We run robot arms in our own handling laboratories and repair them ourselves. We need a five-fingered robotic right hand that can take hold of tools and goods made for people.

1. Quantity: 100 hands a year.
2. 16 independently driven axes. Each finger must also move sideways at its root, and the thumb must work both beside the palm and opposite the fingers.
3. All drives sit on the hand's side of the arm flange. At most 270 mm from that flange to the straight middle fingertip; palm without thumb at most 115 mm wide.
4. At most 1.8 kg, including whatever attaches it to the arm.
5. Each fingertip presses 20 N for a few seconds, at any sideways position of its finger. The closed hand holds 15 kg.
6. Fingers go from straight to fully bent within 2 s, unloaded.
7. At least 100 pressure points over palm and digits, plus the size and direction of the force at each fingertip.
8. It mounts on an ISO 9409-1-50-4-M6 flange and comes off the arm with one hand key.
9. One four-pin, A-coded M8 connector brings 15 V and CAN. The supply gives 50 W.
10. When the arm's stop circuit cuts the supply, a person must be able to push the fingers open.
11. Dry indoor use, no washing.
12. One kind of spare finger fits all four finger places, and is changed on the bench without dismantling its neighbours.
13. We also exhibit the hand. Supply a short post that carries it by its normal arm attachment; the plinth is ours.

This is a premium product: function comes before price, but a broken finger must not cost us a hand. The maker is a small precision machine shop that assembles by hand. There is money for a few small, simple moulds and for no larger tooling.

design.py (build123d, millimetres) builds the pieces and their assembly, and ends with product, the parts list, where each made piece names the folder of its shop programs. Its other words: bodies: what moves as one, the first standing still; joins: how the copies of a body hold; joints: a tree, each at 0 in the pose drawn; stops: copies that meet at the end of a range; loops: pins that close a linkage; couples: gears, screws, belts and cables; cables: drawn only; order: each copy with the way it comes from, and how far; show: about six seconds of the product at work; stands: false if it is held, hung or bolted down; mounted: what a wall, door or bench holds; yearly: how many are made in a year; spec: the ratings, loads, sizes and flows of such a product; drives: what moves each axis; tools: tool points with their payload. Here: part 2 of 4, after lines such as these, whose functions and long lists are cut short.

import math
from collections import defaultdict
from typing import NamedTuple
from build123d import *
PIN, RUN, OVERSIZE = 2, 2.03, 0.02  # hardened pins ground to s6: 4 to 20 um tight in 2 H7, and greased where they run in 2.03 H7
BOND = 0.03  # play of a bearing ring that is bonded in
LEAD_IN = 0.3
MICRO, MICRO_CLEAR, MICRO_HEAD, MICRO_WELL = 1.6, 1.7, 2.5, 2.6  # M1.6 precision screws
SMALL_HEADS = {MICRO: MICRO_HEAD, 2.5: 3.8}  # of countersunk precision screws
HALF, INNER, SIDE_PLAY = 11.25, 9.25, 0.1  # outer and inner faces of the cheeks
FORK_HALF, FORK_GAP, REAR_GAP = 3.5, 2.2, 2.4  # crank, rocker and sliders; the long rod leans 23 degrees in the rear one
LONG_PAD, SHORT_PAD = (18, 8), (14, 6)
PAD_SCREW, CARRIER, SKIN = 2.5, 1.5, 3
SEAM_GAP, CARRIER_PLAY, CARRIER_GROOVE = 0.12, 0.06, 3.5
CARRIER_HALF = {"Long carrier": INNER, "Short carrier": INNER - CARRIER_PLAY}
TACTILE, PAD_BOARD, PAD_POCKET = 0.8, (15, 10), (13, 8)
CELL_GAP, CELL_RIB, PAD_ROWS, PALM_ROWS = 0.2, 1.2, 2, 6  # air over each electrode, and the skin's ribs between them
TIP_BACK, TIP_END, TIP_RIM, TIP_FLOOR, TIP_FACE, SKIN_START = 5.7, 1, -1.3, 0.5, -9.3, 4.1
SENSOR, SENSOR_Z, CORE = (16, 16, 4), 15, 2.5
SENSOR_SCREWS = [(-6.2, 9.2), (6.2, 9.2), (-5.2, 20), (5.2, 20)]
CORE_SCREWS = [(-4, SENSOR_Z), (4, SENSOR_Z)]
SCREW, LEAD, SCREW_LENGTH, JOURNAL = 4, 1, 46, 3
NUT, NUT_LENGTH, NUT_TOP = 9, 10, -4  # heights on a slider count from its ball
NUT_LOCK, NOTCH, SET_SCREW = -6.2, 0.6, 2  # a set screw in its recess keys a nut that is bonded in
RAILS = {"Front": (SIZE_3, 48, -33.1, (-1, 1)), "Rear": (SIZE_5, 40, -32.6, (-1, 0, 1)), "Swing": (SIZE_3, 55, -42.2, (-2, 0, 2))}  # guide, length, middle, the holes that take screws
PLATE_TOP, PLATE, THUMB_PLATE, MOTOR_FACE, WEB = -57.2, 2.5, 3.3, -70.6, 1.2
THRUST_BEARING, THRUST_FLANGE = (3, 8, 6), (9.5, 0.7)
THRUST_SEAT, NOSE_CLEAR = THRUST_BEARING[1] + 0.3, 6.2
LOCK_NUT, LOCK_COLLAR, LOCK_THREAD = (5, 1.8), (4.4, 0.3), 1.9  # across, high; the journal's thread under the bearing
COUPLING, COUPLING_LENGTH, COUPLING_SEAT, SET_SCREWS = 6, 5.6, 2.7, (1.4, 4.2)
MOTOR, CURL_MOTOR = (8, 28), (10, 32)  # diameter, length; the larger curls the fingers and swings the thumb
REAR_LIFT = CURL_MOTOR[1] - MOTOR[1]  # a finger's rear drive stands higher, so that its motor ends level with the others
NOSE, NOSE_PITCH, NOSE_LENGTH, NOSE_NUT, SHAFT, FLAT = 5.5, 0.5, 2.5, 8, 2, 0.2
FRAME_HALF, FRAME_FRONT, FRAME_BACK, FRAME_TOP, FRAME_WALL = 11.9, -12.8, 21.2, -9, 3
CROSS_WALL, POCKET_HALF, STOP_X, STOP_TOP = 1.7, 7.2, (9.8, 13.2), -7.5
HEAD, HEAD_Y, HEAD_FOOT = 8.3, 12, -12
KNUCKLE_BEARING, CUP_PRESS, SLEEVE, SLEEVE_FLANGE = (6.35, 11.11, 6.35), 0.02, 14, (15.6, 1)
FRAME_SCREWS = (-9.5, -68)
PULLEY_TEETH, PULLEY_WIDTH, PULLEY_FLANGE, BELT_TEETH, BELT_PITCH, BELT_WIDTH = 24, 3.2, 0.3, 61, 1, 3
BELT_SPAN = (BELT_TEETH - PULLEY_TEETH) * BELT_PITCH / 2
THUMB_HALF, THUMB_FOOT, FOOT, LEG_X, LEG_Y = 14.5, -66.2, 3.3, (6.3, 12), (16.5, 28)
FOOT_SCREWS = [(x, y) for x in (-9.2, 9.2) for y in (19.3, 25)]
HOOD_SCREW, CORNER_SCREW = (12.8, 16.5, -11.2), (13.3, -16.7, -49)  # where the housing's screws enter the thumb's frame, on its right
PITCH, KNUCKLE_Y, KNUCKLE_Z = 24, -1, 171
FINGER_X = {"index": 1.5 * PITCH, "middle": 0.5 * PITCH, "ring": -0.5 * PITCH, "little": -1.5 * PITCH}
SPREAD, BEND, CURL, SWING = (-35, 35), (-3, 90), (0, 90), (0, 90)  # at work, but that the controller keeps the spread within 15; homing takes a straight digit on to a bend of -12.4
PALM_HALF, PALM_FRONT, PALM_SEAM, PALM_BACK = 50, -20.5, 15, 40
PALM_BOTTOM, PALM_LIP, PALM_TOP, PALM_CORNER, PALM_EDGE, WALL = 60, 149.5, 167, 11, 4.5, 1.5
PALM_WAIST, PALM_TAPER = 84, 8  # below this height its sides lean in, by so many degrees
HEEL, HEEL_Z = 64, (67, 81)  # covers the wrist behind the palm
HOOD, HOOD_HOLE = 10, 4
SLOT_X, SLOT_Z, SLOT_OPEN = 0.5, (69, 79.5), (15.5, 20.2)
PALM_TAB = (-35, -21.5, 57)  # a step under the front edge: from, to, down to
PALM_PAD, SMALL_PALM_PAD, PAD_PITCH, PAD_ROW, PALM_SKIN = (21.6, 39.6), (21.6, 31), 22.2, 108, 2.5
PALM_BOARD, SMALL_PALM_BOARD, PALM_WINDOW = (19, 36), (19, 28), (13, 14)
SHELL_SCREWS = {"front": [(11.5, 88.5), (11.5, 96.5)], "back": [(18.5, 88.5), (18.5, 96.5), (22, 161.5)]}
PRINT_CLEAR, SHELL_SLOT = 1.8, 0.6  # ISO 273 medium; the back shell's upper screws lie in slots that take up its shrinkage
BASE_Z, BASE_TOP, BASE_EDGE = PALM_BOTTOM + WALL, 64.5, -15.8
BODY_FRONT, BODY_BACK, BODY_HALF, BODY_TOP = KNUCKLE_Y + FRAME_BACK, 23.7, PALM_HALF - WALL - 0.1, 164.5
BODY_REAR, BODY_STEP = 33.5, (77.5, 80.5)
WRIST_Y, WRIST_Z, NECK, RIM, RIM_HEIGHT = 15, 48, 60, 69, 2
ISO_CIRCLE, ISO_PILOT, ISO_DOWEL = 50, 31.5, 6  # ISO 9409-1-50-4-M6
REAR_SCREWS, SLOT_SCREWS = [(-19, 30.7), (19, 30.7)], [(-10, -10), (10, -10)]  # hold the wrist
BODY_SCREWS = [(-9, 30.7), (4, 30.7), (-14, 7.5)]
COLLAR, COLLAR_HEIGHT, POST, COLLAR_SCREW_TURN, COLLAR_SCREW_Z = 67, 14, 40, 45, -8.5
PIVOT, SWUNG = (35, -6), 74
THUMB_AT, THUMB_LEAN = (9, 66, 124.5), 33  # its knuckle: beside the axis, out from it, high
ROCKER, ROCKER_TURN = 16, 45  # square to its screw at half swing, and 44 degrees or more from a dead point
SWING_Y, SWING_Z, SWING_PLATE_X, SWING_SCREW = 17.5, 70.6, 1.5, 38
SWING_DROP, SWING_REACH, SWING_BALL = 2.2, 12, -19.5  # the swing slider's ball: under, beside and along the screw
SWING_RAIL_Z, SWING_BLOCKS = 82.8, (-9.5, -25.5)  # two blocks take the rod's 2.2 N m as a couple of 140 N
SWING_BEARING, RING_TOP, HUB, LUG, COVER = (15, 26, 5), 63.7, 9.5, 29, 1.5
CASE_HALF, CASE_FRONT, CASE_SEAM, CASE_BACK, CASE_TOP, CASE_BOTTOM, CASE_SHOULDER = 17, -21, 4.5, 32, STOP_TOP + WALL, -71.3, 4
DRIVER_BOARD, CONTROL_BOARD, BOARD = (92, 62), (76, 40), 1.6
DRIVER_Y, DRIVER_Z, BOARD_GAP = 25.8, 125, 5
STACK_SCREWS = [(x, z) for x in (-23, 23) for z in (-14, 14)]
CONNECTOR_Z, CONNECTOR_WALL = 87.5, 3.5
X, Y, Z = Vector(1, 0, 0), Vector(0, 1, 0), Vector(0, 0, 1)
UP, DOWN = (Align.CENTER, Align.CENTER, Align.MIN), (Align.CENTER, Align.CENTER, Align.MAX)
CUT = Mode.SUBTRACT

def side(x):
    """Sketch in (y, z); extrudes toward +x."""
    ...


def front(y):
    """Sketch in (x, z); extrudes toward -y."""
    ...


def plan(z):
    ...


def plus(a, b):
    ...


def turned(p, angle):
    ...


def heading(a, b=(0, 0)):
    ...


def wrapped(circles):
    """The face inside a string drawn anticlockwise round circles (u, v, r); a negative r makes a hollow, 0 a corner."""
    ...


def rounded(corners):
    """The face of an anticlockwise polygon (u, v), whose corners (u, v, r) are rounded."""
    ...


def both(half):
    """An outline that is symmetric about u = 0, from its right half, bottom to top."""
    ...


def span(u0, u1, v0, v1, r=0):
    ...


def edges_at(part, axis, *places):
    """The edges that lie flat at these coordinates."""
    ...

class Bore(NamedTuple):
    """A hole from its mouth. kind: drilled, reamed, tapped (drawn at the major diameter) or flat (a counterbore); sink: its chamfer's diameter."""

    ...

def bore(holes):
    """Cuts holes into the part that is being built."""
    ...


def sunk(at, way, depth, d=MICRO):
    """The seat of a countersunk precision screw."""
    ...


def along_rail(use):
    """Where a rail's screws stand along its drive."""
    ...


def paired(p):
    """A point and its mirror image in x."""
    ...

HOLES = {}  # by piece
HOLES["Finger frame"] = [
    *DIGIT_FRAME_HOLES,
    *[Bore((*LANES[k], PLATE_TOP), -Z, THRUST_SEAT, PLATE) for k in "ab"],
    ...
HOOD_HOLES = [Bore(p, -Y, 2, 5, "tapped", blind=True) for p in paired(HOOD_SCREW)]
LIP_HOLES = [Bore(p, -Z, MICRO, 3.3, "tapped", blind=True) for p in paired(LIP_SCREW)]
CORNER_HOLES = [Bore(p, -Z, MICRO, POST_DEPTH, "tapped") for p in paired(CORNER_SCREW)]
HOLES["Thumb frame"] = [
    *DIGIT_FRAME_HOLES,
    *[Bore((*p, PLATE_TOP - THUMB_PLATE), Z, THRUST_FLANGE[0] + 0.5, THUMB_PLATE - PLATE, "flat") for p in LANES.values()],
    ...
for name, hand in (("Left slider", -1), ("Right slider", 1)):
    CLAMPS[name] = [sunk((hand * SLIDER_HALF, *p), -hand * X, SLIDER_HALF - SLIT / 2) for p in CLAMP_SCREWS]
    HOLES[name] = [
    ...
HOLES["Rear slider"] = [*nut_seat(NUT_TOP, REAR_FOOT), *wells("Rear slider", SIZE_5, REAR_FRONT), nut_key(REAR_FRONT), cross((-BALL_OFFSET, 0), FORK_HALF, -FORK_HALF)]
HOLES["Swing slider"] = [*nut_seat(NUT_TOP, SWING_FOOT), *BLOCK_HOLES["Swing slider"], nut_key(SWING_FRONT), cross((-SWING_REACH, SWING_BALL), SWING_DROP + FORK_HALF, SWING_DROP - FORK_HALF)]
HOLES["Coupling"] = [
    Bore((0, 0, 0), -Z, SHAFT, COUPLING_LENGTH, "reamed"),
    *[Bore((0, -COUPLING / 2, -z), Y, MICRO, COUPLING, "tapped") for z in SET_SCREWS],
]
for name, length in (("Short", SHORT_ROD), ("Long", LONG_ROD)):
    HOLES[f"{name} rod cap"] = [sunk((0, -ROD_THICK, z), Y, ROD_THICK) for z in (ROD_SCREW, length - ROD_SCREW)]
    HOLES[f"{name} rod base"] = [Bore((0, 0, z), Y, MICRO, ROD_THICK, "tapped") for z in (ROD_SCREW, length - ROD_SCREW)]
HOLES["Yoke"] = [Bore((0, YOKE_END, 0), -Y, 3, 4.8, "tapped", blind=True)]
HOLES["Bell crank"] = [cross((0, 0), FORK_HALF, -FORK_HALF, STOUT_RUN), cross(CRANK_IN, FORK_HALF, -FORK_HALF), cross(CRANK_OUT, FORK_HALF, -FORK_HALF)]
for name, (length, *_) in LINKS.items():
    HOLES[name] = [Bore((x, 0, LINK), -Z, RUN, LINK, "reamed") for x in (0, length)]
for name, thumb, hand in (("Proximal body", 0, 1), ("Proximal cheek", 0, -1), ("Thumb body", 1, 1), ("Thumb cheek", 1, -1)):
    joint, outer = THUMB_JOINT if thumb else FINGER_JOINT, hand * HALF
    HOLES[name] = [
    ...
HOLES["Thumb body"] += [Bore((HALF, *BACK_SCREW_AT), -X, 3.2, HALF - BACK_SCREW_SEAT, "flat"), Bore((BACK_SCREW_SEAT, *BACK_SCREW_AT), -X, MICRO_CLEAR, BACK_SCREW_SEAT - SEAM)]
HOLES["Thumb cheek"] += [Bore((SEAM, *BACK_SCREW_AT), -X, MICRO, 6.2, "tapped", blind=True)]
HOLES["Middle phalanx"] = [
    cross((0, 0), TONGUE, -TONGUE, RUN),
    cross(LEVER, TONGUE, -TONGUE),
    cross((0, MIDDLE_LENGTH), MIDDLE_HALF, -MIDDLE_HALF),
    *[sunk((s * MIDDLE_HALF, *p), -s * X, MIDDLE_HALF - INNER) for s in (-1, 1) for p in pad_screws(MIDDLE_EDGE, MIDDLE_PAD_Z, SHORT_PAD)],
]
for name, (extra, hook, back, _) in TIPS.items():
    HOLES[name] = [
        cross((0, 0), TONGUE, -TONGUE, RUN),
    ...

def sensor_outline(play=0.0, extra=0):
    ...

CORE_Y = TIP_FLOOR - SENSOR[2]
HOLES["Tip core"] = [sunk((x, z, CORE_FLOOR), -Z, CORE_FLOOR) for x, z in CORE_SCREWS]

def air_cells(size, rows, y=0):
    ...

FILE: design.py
for name, pad in (("Long carrier", LONG_PAD), ("Short carrier", SHORT_PAD)):
    HOLES[name] = [Bore((s * CARRIER_HALF[name], t * pad[1] / 2, -PAD_SCREW), -s * X, MICRO, CARRIER_HALF[name] - CARRIER_GROOVE, "tapped") for s in (-1, 1) for t in (-1, 1)]


def carrier(name, pad, top):
    """Ties the cheeks together; z = 0 lies on their edges, and the link passes in its groove."""
    with BuildPart() as block:
        with BuildSketch():
            RectangleRounded(2 * HALF, pad[0], 1)
        extrude(amount=CARRIER)
        with BuildSketch():
            add([span(s * CARRIER_GROOVE, s * CARRIER_HALF[name], -pad[1] / 2 - 2.2, top, 1) for s in (-1, 1)])
        extrude(amount=-2 * PAD_SCREW)
        with BuildSketch(plan(CARRIER)):  # room for the board's parts
            RectangleRounded(*PAD_POCKET, 1.6)
        extrude(amount=-CARRIER - 0.3, mode=CUT)
        bore(HOLES[name])
    return block.part


def make_long_carrier():
    return carrier("Long carrier", LONG_PAD, LONG_PAD[0] / 2)


def make_short_carrier():
    return carrier("Short carrier", SHORT_PAD, SHORT_PAD[1] / 2 + 2.2)


def skin(size, height, bevel, board, rows):
    """A rubber cap with a bevelled rim, a pocket for its board, and an air cell over each electrode."""
    with BuildPart() as cap:
        with BuildSketch():
            RectangleRounded(*size, 1)
        extrude(amount=height - bevel)
        loft([plan(height - bevel) * span(-size[0] / 2, size[0] / 2, -size[1] / 2, size[1] / 2, 1), plan(height) * span(bevel - size[0] / 2, size[0] / 2 - bevel, bevel - size[1] / 2, size[1] / 2 - bevel, 1)], ruled=True)
        fillet(edges_at(cap, Z, height), 0.8)
        Box(board[0] + 0.2, board[1] + 0.2, TACTILE, align=UP, mode=CUT)
        with BuildSketch(plan(TACTILE)):
            add(air_cells(board, rows))
        extrude(amount=CELL_GAP, mode=CUT)
    return cap.part


def make_long_skin():
    return skin((2 * HALF, LONG_PAD[0]), SKIN, 1.8, PAD_BOARD, PAD_ROWS)


def make_short_skin():
    return skin((2 * HALF, SHORT_PAD[0]), SKIN, 1.8, PAD_BOARD, PAD_ROWS)


def make_palm_skin():
    return skin(PALM_PAD, PALM_SKIN, 0.8, PALM_BOARD, PALM_ROWS)


def make_small_palm_skin():
    return skin(SMALL_PALM_PAD, PALM_SKIN, 0.8, SMALL_PALM_BOARD, PALM_ROWS)


def board(size, thickness, holes=()):
    """A bare circuit board."""
    with BuildPart() as card:
        Box(*size, thickness, align=UP)
        bore([Bore((*p, thickness), -Z, 2.2, thickness) for p in holes])
    return card.part


def make_finger_tactile_board():
    return board(PAD_BOARD, TACTILE)


def make_palm_tactile_board():
    return board(PALM_BOARD, TACTILE)


def make_small_tactile_board():
    return board(SMALL_PALM_BOARD, TACTILE)


def make_driver_board():
    return board(DRIVER_BOARD, BOARD, STACK_SCREWS)


def make_controller_board():
    return board(CONTROL_BOARD, BOARD, STACK_SCREWS)


# ---------------------------------------------------------------- body frame and base, in the hand's frame, and thumb arm, about the swing axis
SWING_BAY = (11.3, 28)  # the swing drive's room, from and to
SWING_MOTOR_X = SWING_PLATE_X + MOTOR_FACE + WEB - PLATE_TOP
SWING_WALL, ROD_Z = 6.5, SWING_Z - SWING_DROP
ARM_Z = (ROD_Z - FORK_HALF, ROD_Z + FORK_HALF)
SWING_RAIL_HOLES = [sunk((SWING_PLATE_X + z - PLATE_TOP, BODY_BACK, SWING_RAIL_Z), -Y, BODY_BACK - BODY_FRONT) for z in along_rail("Swing")]
HOLES["Body frame"] = [
    *[Bore((x, BODY_BACK, KNUCKLE_Z + z), -Y, 3.2, BODY_BACK - BODY_FRONT) for x in FINGER_X.values() for z in FRAME_SCREWS],
    *[Bore((x, DRIVER_Y, DRIVER_Z + z), -Y, 2, DRIVER_Y - BODY_FRONT, "tapped") for x, z in STACK_SCREWS],
    *[Bore((s * BODY_HALF, y, z), -s * X, MICRO, 4.2, "tapped", blind=y > BODY_FRONT) for s in (-1, 1) for y, z in SHELL_SCREWS["front"] + SHELL_SCREWS["back"]],
    *[Bore((*p, BASE_TOP), Z, 3, 6, "tapped", blind=True) for p in REAR_SCREWS + BODY_SCREWS[:2]],
    Bore((*BODY_SCREWS[2], BASE_TOP), Z, 3, ARM_Z[1] - BASE_TOP, "tapped"),
    Bore((SWING_PLATE_X, SWING_Y, SWING_Z), -X, THRUST_SEAT, PLATE),
    Bore((SWING_MOTOR_X - SWING_WALL, SWING_Y, SWING_Z), X, CURL_MOTOR[0] + 0.6, SWING_WALL - WEB, "flat"),
    Bore((SWING_MOTOR_X - WEB, SWING_Y, SWING_Z), X, NOSE_CLEAR, WEB),
    *SWING_RAIL_HOLES,
]


def make_body_frame():
    ledge = KNUCKLE_Z + MOTOR_FACE
    with BuildPart() as body:
        with BuildSketch(side(-BODY_HALF)):  # steps back round the swing drive
            add(rounded([(SWING_BAY[1], BASE_TOP), (BODY_REAR, BASE_TOP), (BODY_REAR, BODY_STEP[1]), (BODY_BACK, BODY_STEP[1]), (BODY_BACK, BODY_TOP), (BODY_FRONT, BODY_TOP), (BODY_FRONT, ledge), (BODY_FRONT - 2, ledge),
                         (BODY_FRONT - 2, ledge - 3), (BODY_FRONT, ledge - 3), (BODY_FRONT, BODY_STEP[0]), (SWING_BAY[1], BODY_STEP[0])]))  # fmt: skip
        extrude(amount=2 * BODY_HALF)
        with BuildSketch(front(BODY_BACK)):  # cheeks for the shells' screws
            add([span(s * (BODY_HALF - 4.2), s * BODY_HALF, BODY_STEP[0], ledge) for s in (-1, 1)])
        extrude(amount=BODY_BACK - 9)
        walls = [(SWING_MOTOR_X - SWING_WALL, SWING_MOTOR_X), (SWING_PLATE_X - PLATE, SWING_PLATE_X)]
        with BuildSketch(front(SWING_BAY[1])):  # walls for the swing drive's motor and bearing
            add([span(*wall, BASE_TOP, BODY_STEP[0]) for wall in walls])
        extrude(amount=SWING_BAY[1] - SWING_BAY[0])
        with BuildSketch(front(SWING_BAY[1])):  # their root fillets
            add(span(walls[0][0] - 3, SWING_PLATE_X + 3, BODY_STEP[0] - 3, BODY_STEP[0]))
            for x0, x1 in ((-BODY_HALF, walls[0][0]), (walls[0][1], walls[1][0]), (SWING_PLATE_X, BODY_HALF)):
                add(span(x0, x1, BASE_TOP, BODY_STEP[0], 2.1), mode=CUT)
        extrude(amount=SWING_BAY[1] - BODY_FRONT)
        with BuildSketch(front(SWING_Y)):  # front foot
            add(span(SWING_MOTOR_X - SWING_WALL, SWING_MOTOR_X, BASE_TOP, ARM_Z[1]))
        extrude(amount=SWING_Y - 4.5)
        with BuildSketch(front(DRIVER_Y)):  # bosses for the boards
            with Locations(*[(x, DRIVER_Z + z) for x, z in STACK_SCREWS]):
                Circle(2.3)
        extrude(amount=DRIVER_Y - BODY_BACK)
        with BuildSketch(front(BODY_BACK)):  # windows for the leads, and to save weight
            for x in FINGER_X.values():
                add(span(x - 6.5, x + 6.5, SWING_RAIL_Z + 3, ledge - 7, 3.1))
                add(span(x - 7.5, x + 7.5, ledge + 13, BODY_TOP - 9, 3.1))
        extrude(amount=BODY_BACK - BODY_FRONT, mode=CUT)
        with BuildSketch(front(BODY_REAR)):  # follows the palm's corners
            add(rounded(both([(36, BASE_TOP), (45, BODY_STEP[0] - 3), (45, BODY_STEP[1] + 2, 3.1), (BODY_HALF, BODY_STEP[1] + 6), (BODY_HALF, BODY_TOP)])))
        extrude(amount=BODY_REAR, mode=Mode.INTERSECT)
        bore(HOLES["Body frame"])
    return body.part


ROCKER_AT = turned((0, -ROCKER), ROCKER_TURN - 90)
ROCKER_FORK, ARM_BOSS, ARM_SOCKET = 7.3, 18.5, 2
LUG_Z, LUG_CORNER, LUG_LIP = RING_TOP - SWING_BEARING[2], 4, 22.5
COVER_SCREWS = [plus(PIVOT, turned((16, 0), a)) for a in range(45, 360, 90)]
HOLES["Base plate"] = [
    *[Bore((*p, BASE_Z), Z, 3.2, BASE_TOP - BASE_Z) for p in REAR_SCREWS],
    *[Bore((*p, SLOT_Z[0]), -Z, 3.2, SLOT_Z[0] - BASE_Z, sink=6.8) for p in SLOT_SCREWS],
    *[Bore((*p, BASE_Z), Z, 3.2, BASE_TOP - BASE_Z, sink=6.8) for p in BODY_SCREWS],
    *[Bore((*p, LUG_Z), Z, MICRO, 4.1, "tapped", blind=True) for p in COVER_SCREWS],
    Bore((*PIVOT, LUG_Z), Z, LUG_LIP, BASE_TOP - LUG_Z, "bored"),
    Bore((*PIVOT, LUG_Z), Z, SWING_BEARING[1] + BOND, SWING_BEARING[2], "bored", SWING_BEARING[1] + 0.8),
]
HOLES["Bearing cover"] = [sunk((*p, LUG_Z - COVER), Z, COVER) for p in COVER_SCREWS]


def swung(angle):
    """The place of the thumb's arm."""
    return Pos(*PIVOT, 0) * Rot(0, 0, -90 - angle)


def lug_outline(play=0.0):
    half = LUG / 2 + play
    return span(PIVOT[0] - half, PIVOT[0] + half, PIVOT[1] - half, PIVOT[1] + half, LUG_CORNER + play)


def arm_outline():
    left, right = THUMB_AT[0] - LEG_X[1], THUMB_AT[0] + LEG_X[1]
    return wrapped([(*ROCKER_AT, 2.4), (0, 0, HUB), (right - 4, 22, 4), (right, 65, 0), (left, 65, 0), (left - 4, 20, -4), (0, 0, HUB)])


def make_base_plate():
    """Its lug houses the swing bearing. The floor of the slot stiffens the lug, and the thumb's arm meets its nose at both ends of the swing."""
    edge, sill, (px, py), half = BASE_EDGE, PALM_FRONT + WALL + 0.2, PIVOT, LUG / 2
    with BuildPart() as base:
        with BuildSketch(plan(BASE_Z)):
            add(rounded([(-36, edge, 3), (px - half, edge), (px - half, py), (px + half, py), (px + half, py + half, LUG_CORNER), (px + half - 5, py + half, 3.1), (36, PALM_SEAM, 3.1),
                         *both([(36, 28.5, 2), (25.5, 28.5, 3.1), (20.5, BODY_REAR + 1.5, 2)])]))  # fmt: skip
        extrude(amount=BASE_TOP - BASE_Z)
        with BuildSketch(plan(LUG_Z)):
            add(lug_outline())
        extrude(amount=BASE_TOP - LUG_Z)
        with BuildSketch(plan(BASE_TOP)):
            add(rounded([(-15, sill, 3), (SLOT_OPEN[0], sill), (SLOT_OPEN[0], edge, 1.6), (px - LUG_LIP / 2 - 0.5, edge), (px - LUG_LIP / 2 - 0.5, 1), (-15, 1, 3)]))
            add([swung(angle) * arm_outline() for angle in SWING], mode=CUT)
        extrude(amount=SLOT_Z[0] - BASE_TOP)
        bore(HOLES["Base plate"])
    return base.part


def make_bearing_cover():
    """Holds the swing bearing's outer ring against the lug's lip."""
    with BuildPart() as cover:
        with BuildSketch(plan(LUG_Z)):
            add(lug_outline())
            with Locations(PIVOT):
                Circle(LUG_LIP / 2, mode=CUT)
        extrude(amount=-COVER)
        bore(HOLES["Bearing cover"])
    return cover.part


def thumb_to_arm(y, z):
    """A point of the thumb's module, as (out from the swing axis, high)."""
    return plus(THUMB_AT[1:], turned((y, z), -THUMB_LEAN))


THUMB_ON_ARM = Pos(*THUMB_AT) * Rot(-THUMB_LEAN, 0, 0)
FOOT_NORMAL = Vector(0, *turned((0, 1), -THUMB_LEAN))
HOLES["Thumb arm"] = [
    Bore((0, 0, RING_TOP), Z, SWING_BEARING[0], ARM_SOCKET, "bored", SWING_BEARING[0] + 2 * LEAD_IN),
    Bore((0, 0, ARM_Z[1]), -Z, 5.3, ARM_Z[1] - RING_TOP - ARM_SOCKET, sink=11.3),
    Bore((*ROCKER_AT, ARM_Z[1]), -Z, PIN, 2 * FORK_HALF, "reamed", 2.4),
    *[Bore((THUMB_AT[0] + x, *thumb_to_arm(y, THUMB_FOOT - FOOT)), FOOT_NORMAL, 2.2, FOOT, sink=4.5) for x, y in FOOT_SCREWS],
]


def make_thumb_arm():
    """Hub, rocker and the leaning foot that carries the thumb; y points out from the swing axis."""
    (low, high), slope = ARM_Z, math.tan(math.radians(THUMB_LEAN))
    toe, sole = thumb_to_arm(LEG_Y[1], THUMB_FOOT), thumb_to_arm(LEG_Y[1], THUMB_FOOT - FOOT)
    with BuildPart() as arm:
        with BuildSketch(side(-15)):
            add(rounded([(-20, low), (sole[0] - (low - sole[1]) / slope, low, 3.1), sole, toe, (toe[0] - (high - toe[1]) / slope, high), (-20, high)]))
        extrude(amount=40)
        with BuildSketch(plan(45)):
            add(arm_outline())
        extrude(amount=35, mode=Mode.INTERSECT)
        with Locations((0, 0, RING_TOP)):  # bears on the inner ring
            Cylinder(ARM_BOSS / 2, low - RING_TOP, align=UP)
        with BuildSketch(side(-15)):  # the rocker's fork
            add(span(-25, -ROCKER_FORK, ROD_Z - FORK_GAP, ROD_Z + FORK_GAP))
        extrude(amount=30, mode=CUT)
        bore(HOLES["Thumb arm"])
    return arm.part


POST_FOOT, POST_TOP, POST_JOURNAL = LUG_Z - COVER, RING_TOP + ARM_SOCKET - 0.2, SWING_BEARING[0] - 0.01  # g5
HOLES["Swing post"] = [Bore((0, 0, POST_TOP), -Z, 5, POST_TOP - POST_FOOT, "tapped")]


def make_swing_post():
    """Slides through the inner ring, and its screw clamps that ring between its head and the arm."""
    journal, head = POST_JOURNAL / 2, ARM_BOSS / 2
    with BuildPart() as post:
        with BuildSketch(Plane.XZ):
            add(rounded([(0, POST_FOOT), (head, POST_FOOT), (head, LUG_Z), (journal, LUG_Z), (journal, POST_TOP - LEAD_IN), (journal - LEAD_IN, POST_TOP), (0, POST_TOP)]))
        revolve(axis=Axis.Z)
        bore(HOLES["Swing post"])
    return post.part


# ---------------------------------------------------------------- wrist and stand, about the wrist's axis; z = 0 is the wrist face
# The adapter is bolted to the robot's flange first. The hand's spigot is then set into it, and four cone-point screws draw it down.
ISO_TURN = COLLAR_SCREW_TURN / 2  # keeps bolts and dowel clear of the radial screws
ISO_SCREWS = [turned((ISO_CIRCLE / 2, 0), ISO_TURN + a) for a in range(0, 360, 90)]
ISO_PIN, HAND_PIN = (turned((ISO_CIRCLE / 2, 0), ISO_TURN + a) for a in (45, -45))
WRIST_HEIGHT, WRIST_SEAT, WRIST_HOLLOW, WRIST_FLOOR, LUG_PLAY = BASE_Z - WRIST_Z, 5.5, 40, 3.5, 0.3
RIM_EDGE, NECK_FILLET, STAND_EDGE = 0.4, 1, 0.5
SPIGOT, SPIGOT_LENGTH, SPIGOT_BORE, SPIGOT_PLAY, SOCKET_DEPTH = 28, 11.7, 20, 0.03, 12
DOWEL_SLOT, DOWEL_SLOT_DEPTH = (7, 6.05), 5  # long toward the spigot, which centres the hand; the dowel only keeps it from turning
CONE_SEAT, CONE_TIP, CONE_DRAW, CONE_SCREW = 4, 1, 0.15, 20  # the seats lie so much above the screws
PILOT_DEPTH, DOWEL_DEPTH, BOLT_WELL, POST_FLOOR, POST_BORE = 4, 6, (11, 7), 8.5, 32
TROUGH_RADIUS, TROUGH_WIDTH, TROUGH_DEPTH, TROUGH_ARC = 24, 14, 5, 300  # lightens the adapter, above its radial screws
SUMP, SUMP_TURNS = (13, 6), (165, 255)  # two deeper pockets in its floor, where there is no dowel


def radial(radius, z, *hole, **more):
    """Four holes toward the wrist's axis."""
    return [Bore((*turned((radius, 0), COLLAR_SCREW_TURN + a), z), -Vector(turned((1, 0), COLLAR_SCREW_TURN + a)), *hole, **more) for a in range(0, 360, 90)]


HOLES["Wrist flange"] = [
    *radial(SPIGOT / 2, COLLAR_SCREW_Z + CONE_DRAW, 2, (SPIGOT - SPIGOT_BORE) / 2 + 0.2, sink=CONE_SEAT),
    *[Bore((x, y - WRIST_Y, WRIST_HEIGHT), -Z, 3, 9.5, "tapped", blind=True) for x, y in SLOT_SCREWS],
    *[Bore((x, y - WRIST_Y, 0), Z, 6, WRIST_SEAT, "flat") for x, y in REAR_SCREWS],
    *[Bore((x, y - WRIST_Y, WRIST_SEAT), Z, 3.2, WRIST_HEIGHT - WRIST_SEAT) for x, y in REAR_SCREWS],
]


def make_wrist_flange():
    spigot, inner, hollow, rim, neck = (SPIGOT - SPIGOT_PLAY) / 2, SPIGOT_BORE / 2, WRIST_HOLLOW / 2, RIM / 2, NECK / 2
    with BuildPart() as wrist:
        with BuildSketch(Plane.XZ):
            add(rounded([(inner, -SPIGOT_LENGTH), (spigot - STAND_EDGE, -SPIGOT_LENGTH), (spigot, STAND_EDGE - SPIGOT_LENGTH), (spigot, 0), (rim - RIM_EDGE, 0), (rim, RIM_EDGE), (rim, RIM_HEIGHT - RIM_EDGE),
                         (rim - RIM_EDGE, RIM_HEIGHT), (neck, RIM_HEIGHT, NECK_FILLET), (neck, WRIST_HEIGHT), (hollow, WRIST_HEIGHT), (hollow, WRIST_FLOOR), (inner, WRIST_FLOOR)]))  # fmt: skip
        revolve(axis=Axis.Z)
        with BuildSketch(plan(POST_FOOT - LUG_PLAY - WRIST_Z)):  # room for the base plate's lug
            add(Pos(0, -WRIST_Y) * lug_outline(LUG_PLAY))
        extrude(amount=WRIST_HEIGHT, mode=CUT)
        with BuildSketch(), Locations(HAND_PIN):
            SlotOverall(*DOWEL_SLOT, rotation=heading(HAND_PIN))
        extrude(amount=DOWEL_SLOT_DEPTH, mode=CUT)
        chamfer([e for e in edges_at(wrist, Z, 0) if (e @ 0.5 - Vector(HAND_PIN)).length < ISO_DOWEL], RIM_EDGE)
        bore(HOLES["Wrist flange"])
    return wrist.part


HOLES["Arm adapter"] = [
    Bore((0, 0, -COLLAR_HEIGHT - PILOT_DEPTH), Z, 6, COLLAR_HEIGHT + PILOT_DEPTH - SOCKET_DEPTH, "tapped"),  # for the display post
    *[Bore((*turned((TROUGH_RADIUS, 0), a), -TROUGH_DEPTH), -Z, *SUMP, "flat") for a in SUMP_TURNS],
    *[Bore((*p, -TROUGH_DEPTH), -Z, BOLT_WELL[0], BOLT_WELL[1] - TROUGH_DEPTH, "flat") for p in ISO_SCREWS],
    *[Bore((*p, -BOLT_WELL[1]), -Z, 6.6, COLLAR_HEIGHT - BOLT_WELL[1]) for p in ISO_SCREWS],
    Bore((*ISO_PIN, -TROUGH_DEPTH), -Z, ISO_DOWEL, COLLAR_HEIGHT - TROUGH_DEPTH, "reamed", 6.6),  # for the robot's dowel
    Bore((*HAND_PIN, 0), -Z, ISO_DOWEL, DOWEL_DEPTH, "reamed", 6.6, True),
    *radial(COLLAR / 2, COLLAR_SCREW_Z, 4, (COLLAR - SPIGOT) / 2 + 0.3, "tapped", sink=4 + 2 * RIM_EDGE),
]
ISO_MOUTHS = [Bore((*p, -COLLAR_HEIGHT), Z, d, 1, sink=d + 2 * RIM_EDGE) for p, d in [*((p, 6.6) for p in ISO_SCREWS), (ISO_PIN, ISO_DOWEL)]]  # chamfers on the lower face


def make_arm_adapter():
    """Its lower face is the tool's side of ISO 9409-1-50-4-M6: a 31.5 pilot, four 6.6 holes with seats for the heads, and a 6 H7 dowel hole."""
    outer, pilot, socket, edge = COLLAR / 2, (ISO_PILOT - SPIGOT_PLAY) / 2, SPIGOT / 2, STAND_EDGE
    low, end = -COLLAR_HEIGHT, -COLLAR_HEIGHT - PILOT_DEPTH
    with BuildPart() as adapter:
        with BuildSketch(Plane.XZ):
            add(rounded([(0, end), (pilot - edge, end), (pilot, end + edge), (pilot, low), (outer - edge, low), (outer, low + edge), (outer, -LEAD_IN), (outer - LEAD_IN, 0),
                         (socket + edge, 0), (socket, -edge), (socket, -SOCKET_DEPTH), (0, -SOCKET_DEPTH)]))  # fmt: skip
        revolve(axis=Axis.Z)
        with BuildSketch():  # the trough ends on both sides of the hand's dowel
            SlotArc(Edge.make_circle(TROUGH_RADIUS, start_angle=180 - TROUGH_ARC / 2, end_angle=180 + TROUGH_ARC / 2), TROUGH_WIDTH, rotation=heading(HAND_PIN))
        extrude(amount=-TROUGH_DEPTH, mode=CUT)
        bore(HOLES["Arm adapter"] + ISO_MOUTHS)
    return adapter.part


POST_LENGTH, POST_RECESS, POST_SOCKET = WRIST_Z - COLLAR_HEIGHT, ISO_PILOT + 0.1, PILOT_DEPTH + 0.3
POST_SEAT = POST_LENGTH - PILOT_DEPTH - POST_FLOOR
POST_FLANGE, POST_FILLET, POST_CIRCLE = (100, 6), 2, 84  # the plinth's screws stand clear of the adapter, and go in before the hand is set on
HOLES["Stand post"] = [
    Bore((0, 0, POST_SEAT), Z, 6.6, POST_FLOOR),
    *[Bore((*turned((POST_CIRCLE / 2, 0), a), POST_FLANGE[1]), -Z, 5.5, POST_FLANGE[1]) for a in range(45, 360, 90)],
]

def make_stand_post():
    """Stands in for the robot, and takes the adapter's pilot. Its flange is screwed to the plinth."""
    flange, thick = POST_FLANGE[0] / 2, POST_FLANGE[1]
    outer, socket, inner, edge, top = POST / 2, POST_RECESS / 2, POST_BORE / 2, STAND_EDGE, POST_LENGTH
    with BuildPart() as post:
        with BuildSketch(Plane.XZ):
            add(rounded([(inner, 0), (flange - edge, 0), (flange, edge), (flange, thick - edge), (flange - edge, thick), (outer, thick, POST_FILLET), (outer, top - edge), (outer - edge, top), (socket + edge, top), (socket, top - edge),
                         (socket, top - POST_SOCKET), (0, top - POST_SOCKET), (0, POST_SEAT), (inner, POST_SEAT)]))  # fmt: skip
        revolve(axis=Axis.Z)
        bore(HOLES["Stand post"])
    return post.part


# ---------------------------------------------------------------- shells
PALM_PADS = [((k - 1.5) * PAD_PITCH, PAD_ROW + 0.3 + PALM_PAD[1] / 2) for k in range(4)] + [(-0.5 * PAD_PITCH, PAD_ROW - 0.3 - PALM_PAD[1] / 2)]
SMALL_PAD_AT = (-1.5 * PAD_PITCH, PAD_ROW - 0.3 - SMALL_PALM_PAD[1] / 2)


def palm_form(wall):
    """The palm's outer body, or with wall the room in it; open at the top."""
    half = PALM_HALF - wall
    with BuildPart() as form:
        with BuildSketch(front(PALM_BACK - wall)):
            lean = math.tan(math.radians(PALM_TAPER))
            add(rounded(both([(half - lean * (PALM_WAIST - PALM_BOTTOM - wall), PALM_BOTTOM + wall, PALM_CORNER + 0.5 - wall), (half, PALM_WAIST, 25 - wall), (half, 200)])))
        extrude(amount=PALM_BACK - PALM_FRONT - 2 * wall)
        fillet([e for e in edges_at(form, Y, PALM_FRONT + wall) if (e @ 0.5).Z < 199], PALM_EDGE - wall)
        fillet([e for e in edges_at(form, Y, PALM_BACK - wall) if (e @ 0.5).Z < 199], PALM_CORNER - wall)
        with BuildSketch(side(-PALM_HALF)):  # the back leans in toward the knuckles
            add(rounded([(PALM_FRONT - 1, 0), (PALM_BACK - wall + 1, 0), (PALM_BACK - wall + 1, 147 - 0.2 * wall), (18 - wall, 201 - 0.2 * wall), (PALM_FRONT - 1, 201)]))
        extrude(amount=2 * PALM_HALF, mode=Mode.INTERSECT)
        with BuildSketch(front(WRIST_Y)):
            heel = HEEL / 2 - wall
            add(rounded([(0, PALM_BOTTOM + wall), (heel, PALM_BOTTOM + wall), (heel, HEEL_Z[0], 8 - wall), (heel - 9, HEEL_Z[1]), (0, HEEL_Z[1])]))
        revolve(axis=Axis((0, WRIST_Y, 0), Z), revolution_arc=180)
    return form.part


def hoods(wall):
    """The top of the palm from behind, with a hood over each knuckle bearing."""
    r, top, valley, half = HOOD - wall, PALM_TOP - wall, 3 + wall, PALM_HALF + 5
    end = (FINGER_X["index"] + r + valley, top + valley, -valley)
    line = [circle for x in FINGER_X.values() for circle in ((x, KNUCKLE_Z, r), (x - PITCH / 2, KNUCKLE_Z + 8, -valley))][:-1]
    return wrapped([(-half, 0, 0), (half, 0, 0), (half, top, 0), end, *line, (-end[0], *end[1:]), (-half, top, 0)])


for name, rows, clear in (("Front shell", SHELL_SCREWS["front"], MICRO_CLEAR), ("Back shell", SHELL_SCREWS["back"], PRINT_CLEAR)):
    HOLES[name] = [Bore((s * PALM_HALF, y, z), -s * X, clear, WALL, sink=MICRO_HEAD) for s in (-1, 1) for y, z in rows]
PALM_RIB = KNUCKLE_Y + FRAME_FRONT - 0.1


def palm_shell(back):
    heel = WRIST_Y + HEEL / 2 + 1
    with BuildPart() as shell:
        add(palm_form(0))
        with BuildSketch(front(heel)):
            add(hoods(0))
        extrude(amount=heel - PALM_FRONT, mode=Mode.INTERSECT)
        with BuildPart(mode=CUT):
            add(palm_form(WALL))
            with BuildSketch(front(heel)):
                add(hoods(WALL) if back else span(-PALM_HALF, PALM_HALF, 0, 200))
            extrude(amount=heel - PALM_FRONT, mode=Mode.INTERSECT)
        with BuildSketch(side(-PALM_HALF)):
            if back:
                add(span(PALM_SEAM + 0.1, heel, 0, 200))
            else:  # the sides rise behind the sliders
                add(rounded([(PALM_FRONT - 1, 0), (PALM_SEAM - 0.1, 0), (PALM_SEAM - 0.1, PALM_TOP), (-9.5, PALM_TOP, 2), (-9.5, PALM_LIP, 6), (PALM_FRONT - 1, PALM_LIP)]))
        extrude(amount=2 * PALM_HALF, mode=Mode.INTERSECT)
        with Locations((0, WRIST_Y, 0)):
            Cylinder(NECK / 2 + 0.3, BASE_Z, align=UP, mode=CUT)
        if back:
            with BuildSketch(front(PALM_BACK - WALL)):  # takes the cable's pull
                with Locations((0, CONNECTOR_Z)):
                    Circle(10)
            extrude(amount=CONNECTOR_WALL - WALL)
            with BuildSketch(front(PALM_BACK)):  # for the knuckles' screws and the connector
                with Locations(*[(x, KNUCKLE_Z) for x in FINGER_X.values()]):
                    Circle(HOOD_HOLE / 2)
                with Locations((0, CONNECTOR_Z)):
                    Circle(4.25)
            extrude(amount=PALM_BACK - BODY_BACK, mode=CUT)
            for s in (-1, 1):  # countersunk slots of the upper screws
                for width, depth, taper in ((PRINT_CLEAR, WALL, 0), (MICRO_HEAD, (MICRO_HEAD - PRINT_CLEAR) / 2, 45)):
                    with BuildSketch(side(s * PALM_HALF)):
                        with Locations(SHELL_SCREWS["back"][-1]):
                            SlotCenterToCenter(SHELL_SLOT, width, rotation=90)
                    extrude(amount=depth, dir=-s * X, taper=taper, mode=CUT)
        else:
            with BuildSketch(front(PALM_SEAM)):  # slot of the thumb's arm
                add(rounded([(SLOT_X, SLOT_Z[0], 1.6), (SLOT_OPEN[0], SLOT_Z[0]), (SLOT_OPEN[0] + 1, BASE_TOP), (SLOT_OPEN[1], BASE_Z), (SLOT_OPEN[1], 50), (60, 50), (60, SLOT_Z[1]), (SLOT_X, SLOT_Z[1], 1.6)]))
            extrude(amount=40, mode=CUT)
            with BuildSketch(front(PALM_FRONT + PALM_EDGE + WALL)):  # step under the front edge
                add(rounded([(PALM_TAB[0], PALM_TAB[2], 1), (PALM_TAB[1], PALM_TAB[2], 1), (PALM_TAB[1] + 2, PALM_BOTTOM, 3.1), (PALM_TAB[1] + 4, PALM_BOTTOM), (PALM_TAB[1] + 4, BASE_Z), (PALM_TAB[0] - 5, BASE_Z)]))
            extrude(amount=-2 * WALL)
            with BuildSketch(front(PALM_FRONT + WALL)):  # behind the tactile boards
                with Locations(*PALM_PADS, SMALL_PAD_AT):
                    RectangleRounded(*PALM_WINDOW, 1.6)
            extrude(amount=WALL, mode=CUT)
            with BuildSketch(front(PALM_RIB)):  # ribs lead a grasp's load into the finger frames, past the sliders
                add([span(x - 2, x + 2, KNUCKLE_Z + MOTOR_FACE, KNUCKLE_Z + PLATE_TOP, 1) for x in FINGER_X.values()])
            extrude(amount=PALM_RIB - PALM_FRONT - WALL)
        bore([h for h in HOLES["Back shell" if back else "Front shell"] if h.at[2] < PALM_LIP])
    return shell.part


def make_front_shell():
    return palm_shell(back=False)


def make_back_shell():
    return palm_shell(back=True)


def case_form(wall):
    """The thumb housing's outer body, or with wall the room in it, in the thumb's frame."""
    half, face, back, bottom = CASE_HALF - wall, CASE_FRONT + wall, CASE_BACK - wall, CASE_BOTTOM + wall
    with BuildPart() as form:
        with BuildSketch(side(-half)):
            add(rounded([(face, -52.3 + 0.3 * wall, 6 - wall), (-8.7 + 0.55 * wall, bottom, 5 - wall), (back, bottom, 5.5 - wall), (back, -25, 25 - wall), (back - 11.5, 20), (face, 20)]))
        extrude(amount=2 * half)
        fillet([e for e in edges_at(form, X, -half, half) if (e @ 0.5).Z < 19], 3.2 - wall)
    return form.part


def case_top(wall):
    """The thumb housing from behind: round shoulders that blend into the hood."""
    half, r, valley = CASE_HALF - wall, CASE_SHOULDER - wall, 3.2
    shoulder, hollow = (CASE_HALF - CASE_SHOULDER, CASE_TOP - CASE_SHOULDER, r), (CASE_HALF - CASE_SHOULDER, CASE_TOP + valley + 0.01, -valley - wall)
    return wrapped(both([(half, CASE_BOTTOM - 1, 0), shoulder, hollow, (0, 0, HOOD - wall)]))


CASE_SEAT, SCOOP_WALL, CASE_LIP, LIP_TOP, CASE_NOTCH = 1.5, 0.9, 10, CASE_TOP - 0.2, -22.5
HOOD_SCOOP, CORNER_SCOOP = 2.1, 1.3


def scoops(x, v, r, lean):
    """Outlines of the two grooves that lead out of the housing's edges from screws at (-x, v) and (x, v)."""
    return [wrapped([(*a, r), (*b, r)]) for a, b in zip(paired((x, v)), paired(plus((x, v), turned((8, 0), lean))))]


def thumb_shell(back):
    with BuildPart() as outer:
        add(case_form(0))
        with BuildSketch(front(CASE_BACK)):
            add(case_top(0))
        extrude(amount=CASE_BACK - CASE_FRONT, mode=Mode.INTERSECT)
    with BuildPart() as room:
        add(case_form(WALL))
        with BuildSketch(front(CASE_BACK)):
            add(case_top(WALL))
        extrude(amount=CASE_BACK - CASE_FRONT, mode=Mode.INTERSECT)
        with BuildSketch(front(HOOD_SCREW[1])):  # walls of the scoops, whose ends bear on the frame
            add(scoops(*HOOD_SCREW[::2], HOOD_SCOOP + SCOOP_WALL, 25))
        extrude(amount=-20, mode=CUT)
        with BuildSketch(plan(CORNER_SCREW[2])):
            add(scoops(*CORNER_SCREW[:2], CORNER_SCOOP + SCOOP_WALL, -45))
        extrude(amount=40, mode=CUT)
    with BuildPart() as shell:
        add(outer.part)
        add(room.part, mode=CUT)
        with BuildSketch(side(-CASE_HALF)):  # the hood starts behind the yoke
            add(span(CASE_FRONT - 1, HEAD_Y + 0.2, LIP_TOP, 20))
        extrude(amount=2 * CASE_HALF, mode=CUT)
        with BuildSketch(plan(CASE_NOTCH)):  # open for the rods and the bending thumb; lips lie on the frame's stops
            add(rounded(both([(THUMB_HALF + 0.3, CASE_FRONT - 1), (THUMB_HALF + 0.3, -9), (STOP_X[1], -2), (STOP_X[1], CASE_SEAM), (CASE_LIP, CASE_SEAM), (CASE_LIP, HEAD_Y + 0.2)])))
        extrude(amount=30, mode=CUT)
        with BuildSketch(side(-CASE_HALF)):
            if back:
                add(span(CASE_SEAM + 0.1, CASE_BACK, CASE_BOTTOM, 20))
            else:  # with the round notch beside the sliders
                add(rounded([(CASE_FRONT - 1, CASE_BOTTOM), (CASE_SEAM - 0.1, CASE_BOTTOM), (CASE_SEAM - 0.1, CASE_TOP), (-8, CASE_TOP, 2), (-8, CASE_NOTCH, 4), (CASE_FRONT - 1, CASE_NOTCH)]))
        extrude(amount=2 * CASE_HALF, mode=Mode.INTERSECT)
        if back:
            with BuildSketch(front(HOOD_SCREW[1] + CASE_SEAT)):
                add(scoops(*HOOD_SCREW[::2], HOOD_SCOOP, 25))
            extrude(amount=-20, mode=CUT)
            bore([Bore(h.at, Y, 2.3, CASE_SEAT) for h in HOOD_HOLES])
            bore([Bore(h.at, Z, PRINT_CLEAR, WALL) for h in LIP_HOLES])
            bore([Bore((0, CASE_BACK, 0), -Y, HOOD_HOLE, 10), *[Bore((x, CASE_BACK - 4, CASE_BOTTOM - 1), Z, 2, 4) for x in (-2.7, 2.7)]])
        else:
            with BuildSketch(plan(CORNER_SCREW[2] + CASE_SEAT)):
                add(scoops(*CORNER_SCREW[:2], CORNER_SCOOP, -45))
            extrude(amount=40, mode=CUT)
            with BuildSketch(front(CASE_SEAM)):  # opening for the arm and the leads
                add(span(-THUMB_HALF, THUMB_HALF - 1.5, CASE_BOTTOM - 1, THUMB_FOOT + 2.8))
            extrude(amount=25, mode=CUT)
            bore([Bore(h.at, Z, PRINT_CLEAR, CASE_SEAT) for h in CORNER_HOLES])
    return shell.part


def make_thumb_front_shell():
    return thumb_shell(back=False)


def make_thumb_back_shell():
    return thumb_shell(back=True)


# ---------------------------------------------------------------- bought units
def tube(outer, inner, z0, z1):
    """Adds a ring about z to the part that is being built."""
    revolve(Plane.XZ * span(inner / 2, outer / 2, z0, z1), Axis.Z)


def gear_motor(d, length):
    """Gearhead, motor and encoder; z = 0 is the gearhead's face."""
    with BuildPart() as motor:
        tube(NOSE, SHAFT + 0.04, 0, NOSE_LENGTH)
        tube(d, 0, -1.2 * d, 0)
        tube(d - 0.2, 0, 4 - length, -1.2 * d)
        tube(d, 0, -length, 4 - length)
    return motor.part


def motor_shaft(length):
    with BuildPart() as shaft:
        tube(SHAFT - 0.01, 0, 0.02, NOSE_LENGTH + length)
        with Locations((0, FLAT - SHAFT / 2 - 1, NOSE_LENGTH + 0.5)):
            Box(4, 2, 5, align=UP, mode=CUT)
    return shaft.part


SCREW_SIZES = {  # ball track, plain end
    "Ball screw": (SCREW_LENGTH, COUPLING_SEAT),
    "Short ball screw": (SCREW_LENGTH - REAR_LIFT, COUPLING_SEAT),
    "Swing ball screw": (SWING_SCREW, COUPLING_SEAT),
    "Thumb ball screw": (SCREW_LENGTH, PULLEY_WIDTH + PULLEY_FLANGE),
}
THREAD_END = -THRUST_BEARING[2] - LOCK_THREAD


def ball_screw(length, plain):
    """z = 0 is the shoulder of its journal. The supplier threads it M3 for the lock nut, and grinds the plain end, which has a flat, true to the journal."""
    end = THREAD_END - plain
    with BuildPart() as screw:
        with BuildSketch(Plane.XZ):  # the ball track as rings
            track = [p for k in range(1, length) for p in ((SCREW / 2, k * LEAD - 0.35), (SCREW / 2 - 0.3, k * LEAD), (SCREW / 2, k * LEAD + 0.35))]
            journal, pilot = JOURNAL / 2 - 0.003, SHAFT / 2 - 0.005
            add(rounded([(0, end), (pilot - 0.15, end), (pilot, end + 0.15), (pilot, THREAD_END), (journal - 0.1, THREAD_END), (journal, THREAD_END + 0.1),
                         (journal, 0), (SCREW / 2, 0), *track, (SCREW / 2, length), (0, length)]))  # fmt: skip
        revolve(axis=Axis.Z)
        with Locations((0, FLAT - SHAFT / 2 - 1, THREAD_END - 0.4)):
            Box(4, 2, plain, align=DOWN, mode=CUT)
    return screw.part


def make_lock_nut():
    """Its collar clamps the inner rings against the journal's shoulder. The screw is held by its flat meanwhile."""
    with BuildPart() as nut:
        with Locations((0, 0, -LOCK_NUT[1])):
            add(thin_nut(JOURNAL, LOCK_NUT[0], LOCK_NUT[1] - LOCK_COLLAR[1]))
        tube(LOCK_COLLAR[0], JOURNAL, -LOCK_COLLAR[1], 0)
    return nut.part


def make_ball_nut():
    with BuildPart() as nut:
        tube(NUT - 0.02, SCREW + 0.04, -NUT_LENGTH, 0)
        bore([Bore((0, -NUT / 2, NUT_LOCK - NUT_TOP), Y, MICRO + 0.05, NOTCH, "flat")])
    return nut.part


def block_roof(guide):
    return guide.height - guide.rail[1] - 0.03


def block_threads(guide):
    return [Bore((0, 0, s * guide.pitch / 2), Y, guide.screw, block_roof(guide)) for s in (-1, 1)]


def rail_threads(use):
    guide, _, _, holes = RAILS[use]
    return [Bore((0, 0, k * guide.rail_pitch), -Y, guide.rail_screw, guide.rail[1]) for k in range(holes[0], holes[-1] + 1)]


def rail(use):
    """y = 0 is its seat."""
    guide, length, *_ = RAILS[use]
    width, height = guide.rail
    with BuildPart() as bar:
        Box(width, height, length, align=(Align.CENTER, Align.MAX, Align.CENTER))
        with BuildSketch(plan(-length / 2)):  # raceways
            add([span(s * (width / 2 - 0.3), s * width, 0.5 - height, 1.1 - height) for s in (-1, 1)])
        extrude(amount=length, mode=CUT)
        bore(rail_threads(use))
    return bar.part


def guide_block(guide):
    """y = 0 is the face that carries the slider."""
    (width, height, length), half, top = guide.block, guide.rail[0] / 2, guide.height - guide.rail[1]
    with BuildPart() as block:
        with BuildSketch(plan(-length / 2)):
            add(span(-width / 2, width / 2, 0, height))
            add(span(-half - 0.02, half + 0.02, block_roof(guide), guide.height), mode=CUT)
            add([span(s * (half - 0.28), s * (half + 0.5), top + 0.52, top + 1.08) for s in (-1, 1)])
        extrude(amount=length)
        bore(block_threads(guide))
    return block.part


def ring(outer, inner, width):
    with BuildPart() as race:
        tube(outer, inner, 0, width)
    return race.part


def make_screw_bearing_inner():
    return ring(4.8, THRUST_BEARING[0], THRUST_BEARING[2])


def make_screw_bearing_outer():
    with BuildPart() as race:
        tube(THRUST_BEARING[1], 4.86, 0, THRUST_BEARING[2])
        chamfer(max(edges_at(race, Z, THRUST_BEARING[2]), key=lambda e: e.length), LEAD_IN)
        tube(THRUST_FLANGE[0], THRUST_BEARING[1], 0, THRUST_FLANGE[1])
    return race.part


NEEDLE, CUP_LIP = 1.6, 0.8


def make_knuckle_bearing_inner():
    """The needles as one ring."""
    with BuildPart() as needles:
        tube(KNUCKLE_BEARING[0] + 2 * NEEDLE, KNUCKLE_BEARING[0], CUP_LIP + 0.03, KNUCKLE_BEARING[2] - CUP_LIP - 0.03)
    return needles.part


def make_knuckle_bearing_outer():
    """The drawn cup."""
    inner, outer, width = KNUCKLE_BEARING
    with BuildPart() as cup:
        tube(outer, inner + 2 * NEEDLE + 0.06, 0, width)
        for z in (0, width - CUP_LIP):
            tube(outer, inner + 0.5, z, z + CUP_LIP)
    return cup.part


def make_swing_bearing_inner():
    return ring(20, SWING_BEARING[0], SWING_BEARING[2])


def make_swing_bearing_outer():
    return ring(SWING_BEARING[1], 20.06, SWING_BEARING[2])


PULLEY = round(PULLEY_TEETH * BELT_PITCH / math.pi - 0.25, 1)  # over the teeth
PULLEY_LOCK = Bore((0, -PULLEY / 2, 0), Y, MICRO, PULLEY / 2 - 0.5)


def pulley(flange):
    """Wholly on its plain shaft; z = 0 is the belt's middle. The motor's has its flange above (1) and the screw's below (-1), so the belt slides on."""
    with BuildPart() as wheel:
        tube(PULLEY, SHAFT, -PULLEY_WIDTH / 2, PULLEY_WIDTH / 2)
        tube(PULLEY + 0.8, SHAFT, flange * PULLEY_WIDTH / 2, flange * (PULLEY_WIDTH / 2 + PULLEY_FLANGE))
        bore([PULLEY_LOCK])
    return wheel.part


def make_belt():
    with BuildPart() as belt:
        with BuildSketch():
            SlotCenterToCenter(BELT_SPAN, PULLEY + 1.2)
            SlotCenterToCenter(BELT_SPAN, PULLEY, mode=CUT)
        extrude(amount=BELT_WIDTH / 2, both=True)
    return belt.part


def make_force_sensor():
    """In the tip's frame."""
    with BuildPart() as sensor:
        with BuildSketch(front(TIP_FLOOR)):
            add(sensor_outline())
        extrude(amount=SENSOR[2])
        bore([*[Bore((x, TIP_FLOOR, z), -Y, MICRO, 2.2) for x, z in SENSOR_SCREWS], *[Bore((x, CORE_Y, z), Y, MICRO, 3.4) for x, z in CORE_SCREWS]])
    return sensor.part


def screw(d, length, head, key):
    """head: its outline (r, z) from the shank up; key: the socket across flats, or 0 for a cross recess."""
    top = head[-1][1]
    with BuildPart() as bolt:
        revolve(Plane.XZ * rounded([(0, -length), (0.38 * d, -length), (d / 2, 0.12 * d - length), *head, (0, top)]), Axis.Z)
        with BuildSketch(plan(top)):
            if key:
                RegularPolygon(key / 2, 6, major_radius=False)
            else:
                Rectangle(1.4, 0.35)
                Rectangle(0.35, 1.4)
        extrude(amount=-0.45 * d if key else -0.4, mode=CUT)
    return bolt.part


def cap_screw(d, length):
    head, key = {1.6: (3, 1.5), 2: (3.8, 1.5), 3: (5.5, 2.5), 6: (10, 5)}[d]
    return screw(d, length, [(d / 2, 0), (head / 2, 0), (head / 2, d)], key)


def button_screw(d, length):
    head, key = {3: (5.7, 2), 4: (7.6, 2.5)}[d]
    return screw(d, length, [(d / 2, 0), (head / 2, 0), (head / 2, 0.1 * d), (0.38 * head, 0.4 * d), (0.24 * head, 0.55 * d)], key)


def sunk_screw(d, length):
    head, key = (SMALL_HEADS[d], 0) if d in SMALL_HEADS else {2: (4.48, 1.3), 3: (6.72, 2), 5: (11.2, 3)}[d]
    return screw(d, length, [(d / 2, (d - head) / 2), (head / 2, 0)], key)


def pan_screw(d, length):
    head, high = {MICRO: (2.4, 0.5), 2: (3, 0.6), 2.5: (3.8, 0.7), 3: (9, 0.8)}[d]
    return screw(d, length, [(d / 2, 0), (head / 2, 0), (head / 2, high - 0.2), (head / 2 - 0.2, high)], 0)


def set_screw(d, length):
    return screw(d, length, [(d / 2, 0)], d / 2 - 0.1)


def make_cone_screw():
    with BuildPart() as grub:
        add(set_screw(4, CONE_SCREW))
        with BuildSketch(Plane.XZ):
            add(rounded([(CONE_TIP / 2, -CONE_SCREW), (CONE_TIP / 2 + 2, -CONE_SCREW), (CONE_TIP / 2 + 2, 2 - CONE_SCREW)]))
        revolve(axis=Axis.Z, mode=CUT)
    return grub.part


def dowel(d, length):
    with BuildPart() as pin:
        tube(d + OVERSIZE, 0, 0, length)
        chamfer(pin.edges().filter_by(GeomType.CIRCLE), 0.05 * d)
    return pin.part


CONNECTOR_PINS = [turned((1.75, 0), a) for a in range(45, 360, 90)]  # M8, A-coded; evenly spaced
CONNECTOR_THREAD, CONNECTOR_TAIL = 11, 8


def make_connector():
    """Male, as it takes the supply in. z = 0 is the seat of its flange inside the shell."""
    with BuildPart() as connector:
        tube(8, 0, 3 - CONNECTOR_TAIL, CONNECTOR_THREAD - 7)
        tube(11, 0, -2, 0)
        tube(8, 5.9, 0, CONNECTOR_THREAD)
        with Locations(*[(*p, -CONNECTOR_TAIL) for p in CONNECTOR_PINS]):
            Cylinder(0.5, CONNECTOR_TAIL + CONNECTOR_THREAD - 1.5, align=UP)
    return connector.part


def thin_nut(d, flats, height):
    with BuildPart() as nut:
        with BuildSketch():
            RegularPolygon(flats / 2, 6, major_radius=False, rotation=30)
            Circle(d / 2, mode=CUT)
        extrude(amount=height)
    return nut.part


# ---------------------------------------------------------------- where each copy stands, what moves as one, and the order of assembly
PLACES, BODIES = defaultdict(list), defaultdict(list, palm=[])
JOINS, JOINTS, STOPS, LOOPS, COUPLES, DRIVES, TOOLS, CABLES, ORDER = [], [], [], [], [], [], [], [], []
HAND = Location()
# N of one drive, rated and peak: the motor's torque x 16 x 0.81 x 2 pi x 0.9 / 1 mm
# 8 mm motor: 0.62 mN m, and 1.38 stalled on 15 V. 20 N on the thumb's pad asks 78 N of a screw at most. On a straight finger it asks 69 N
# of each front screw, and 93 N of one at the spread limit of 15 degrees; sideways the tip gives 13 N.
THRUST = (45, 101)
# 10 mm motor: 0.91 mN m, and 2.5 at its limit of 0.32 A. 20 N on a fingertip asks 84 N of the rear screw straight and 146 N at most;
# 20 N across the thumb's pad asks 112 N of the swing's screw at half swing and 160 N at the ends.
CURL_THRUST = (67, 183)
BEND_LEVER, SPREAD_LEVER, CURL_LEVER, THUMB_CURL_LEVER, SWING_LEVER = 13.2, 5.5, 6.3, 6.4, 11.2  # mm of slider a radian: no more than the least within the working range


def put(piece, place, body):
    PLACES[piece].append(place)
    BODIES[body].append(copy := f"{piece}-{len(PLACES[piece])}")
    return copy


def spot(frame, *p):
    return (frame * Pos(*p)).position


def way(frame, v):
    return spot(frame, *v) - frame.position


def numbers(v):
    return [round(c, 4) for c in v]


def step(copies, frame, v, travel):
    return {"put": [copies] if isinstance(copies, str) else list(copies), "from": numbers(way(frame, v)), "travel": travel}


def path(copies, frame, *moves):
    return {"put": [copies] if isinstance(copies, str) else list(copies), "path": [numbers(way(frame, v)) for v in moves]}


def seat(frame, hole, depth=0.0):
    """A screw's place in a hole, so far below its mouth."""
    return frame * Location(Plane(origin=Vector(hole.at) + hole.way * depth, z_dir=-hole.way))


def screws(piece, frame, holes, body, depth=0.0, travel=20):
    """Places screws in parallel holes, and gives their step."""
    return step([put(piece, seat(frame, h, depth), body) for h in holes], frame, -holes[0].way, travel)


def across(frame, p, x=0.0):
    """A place whose z runs along a pin through the point (y, z)."""
    return frame * Pos(x, *p) * Rot(0, 90, 0)


def pinned(length, frame, p, body, holders, hand=1, d=PIN):
    """Presses a pin into its holders, and gives its step. The pliers bear on the far holder; a pilot pin lines up balls and links, and slotted shims keep their gaps."""
    pin = put(f"Dowel {d}x{length}", across(frame, p, -length / 2), body)
    JOINS.extend([pin, holder, "press"] for holder in holders)
    return step(pin, frame, X * hand, length + 12)


def joint(name, kind, on, moves, frame, axis, **more):
    JOINTS.append({"name": name, "type": kind, "on": on, "moves": moves, "at": numbers(frame.position), "axis": numbers(way(frame, axis)), **more})


def drive(name, motor, thrust, lever, speed, **more):
    rated, peak = (round(force * lever / 1000, 2) for force in thrust)
    DRIVES.append({"joint": name, "by": motor, "rated": rated, "peak": peak, "speed": speed, **more})


def meeting(a, ra, b, rb):
    """Where two links from a and b meet, to the right of the line from a to b."""
    d = math.dist(a, b)
    return plus(a, turned((ra, 0), heading(b, a) - math.degrees(math.acos((ra**2 + d**2 - rb**2) / (2 * ra * d)))))


def hanging(end, x, y, length):
    """The height of a slider's ball, from its rod's other end."""
    return end.Z - math.sqrt(length**2 - (end.X - x) ** 2 - (end.Y - y) ** 2)


LANE_PARTS = {  # ball screw, and the screws of rail and block
    "Front": ("Ball screw", "Sunk screw M1.6x5", "Pan screw M2x2.5"),
    "Rear": ("Short ball screw", "Sunk screw M2.5x5", "Pan screw M2.5x3.5"),
    "Swing": ("Swing ball screw", "Sunk screw M1.6x6", "Pan screw M2x5"),
}
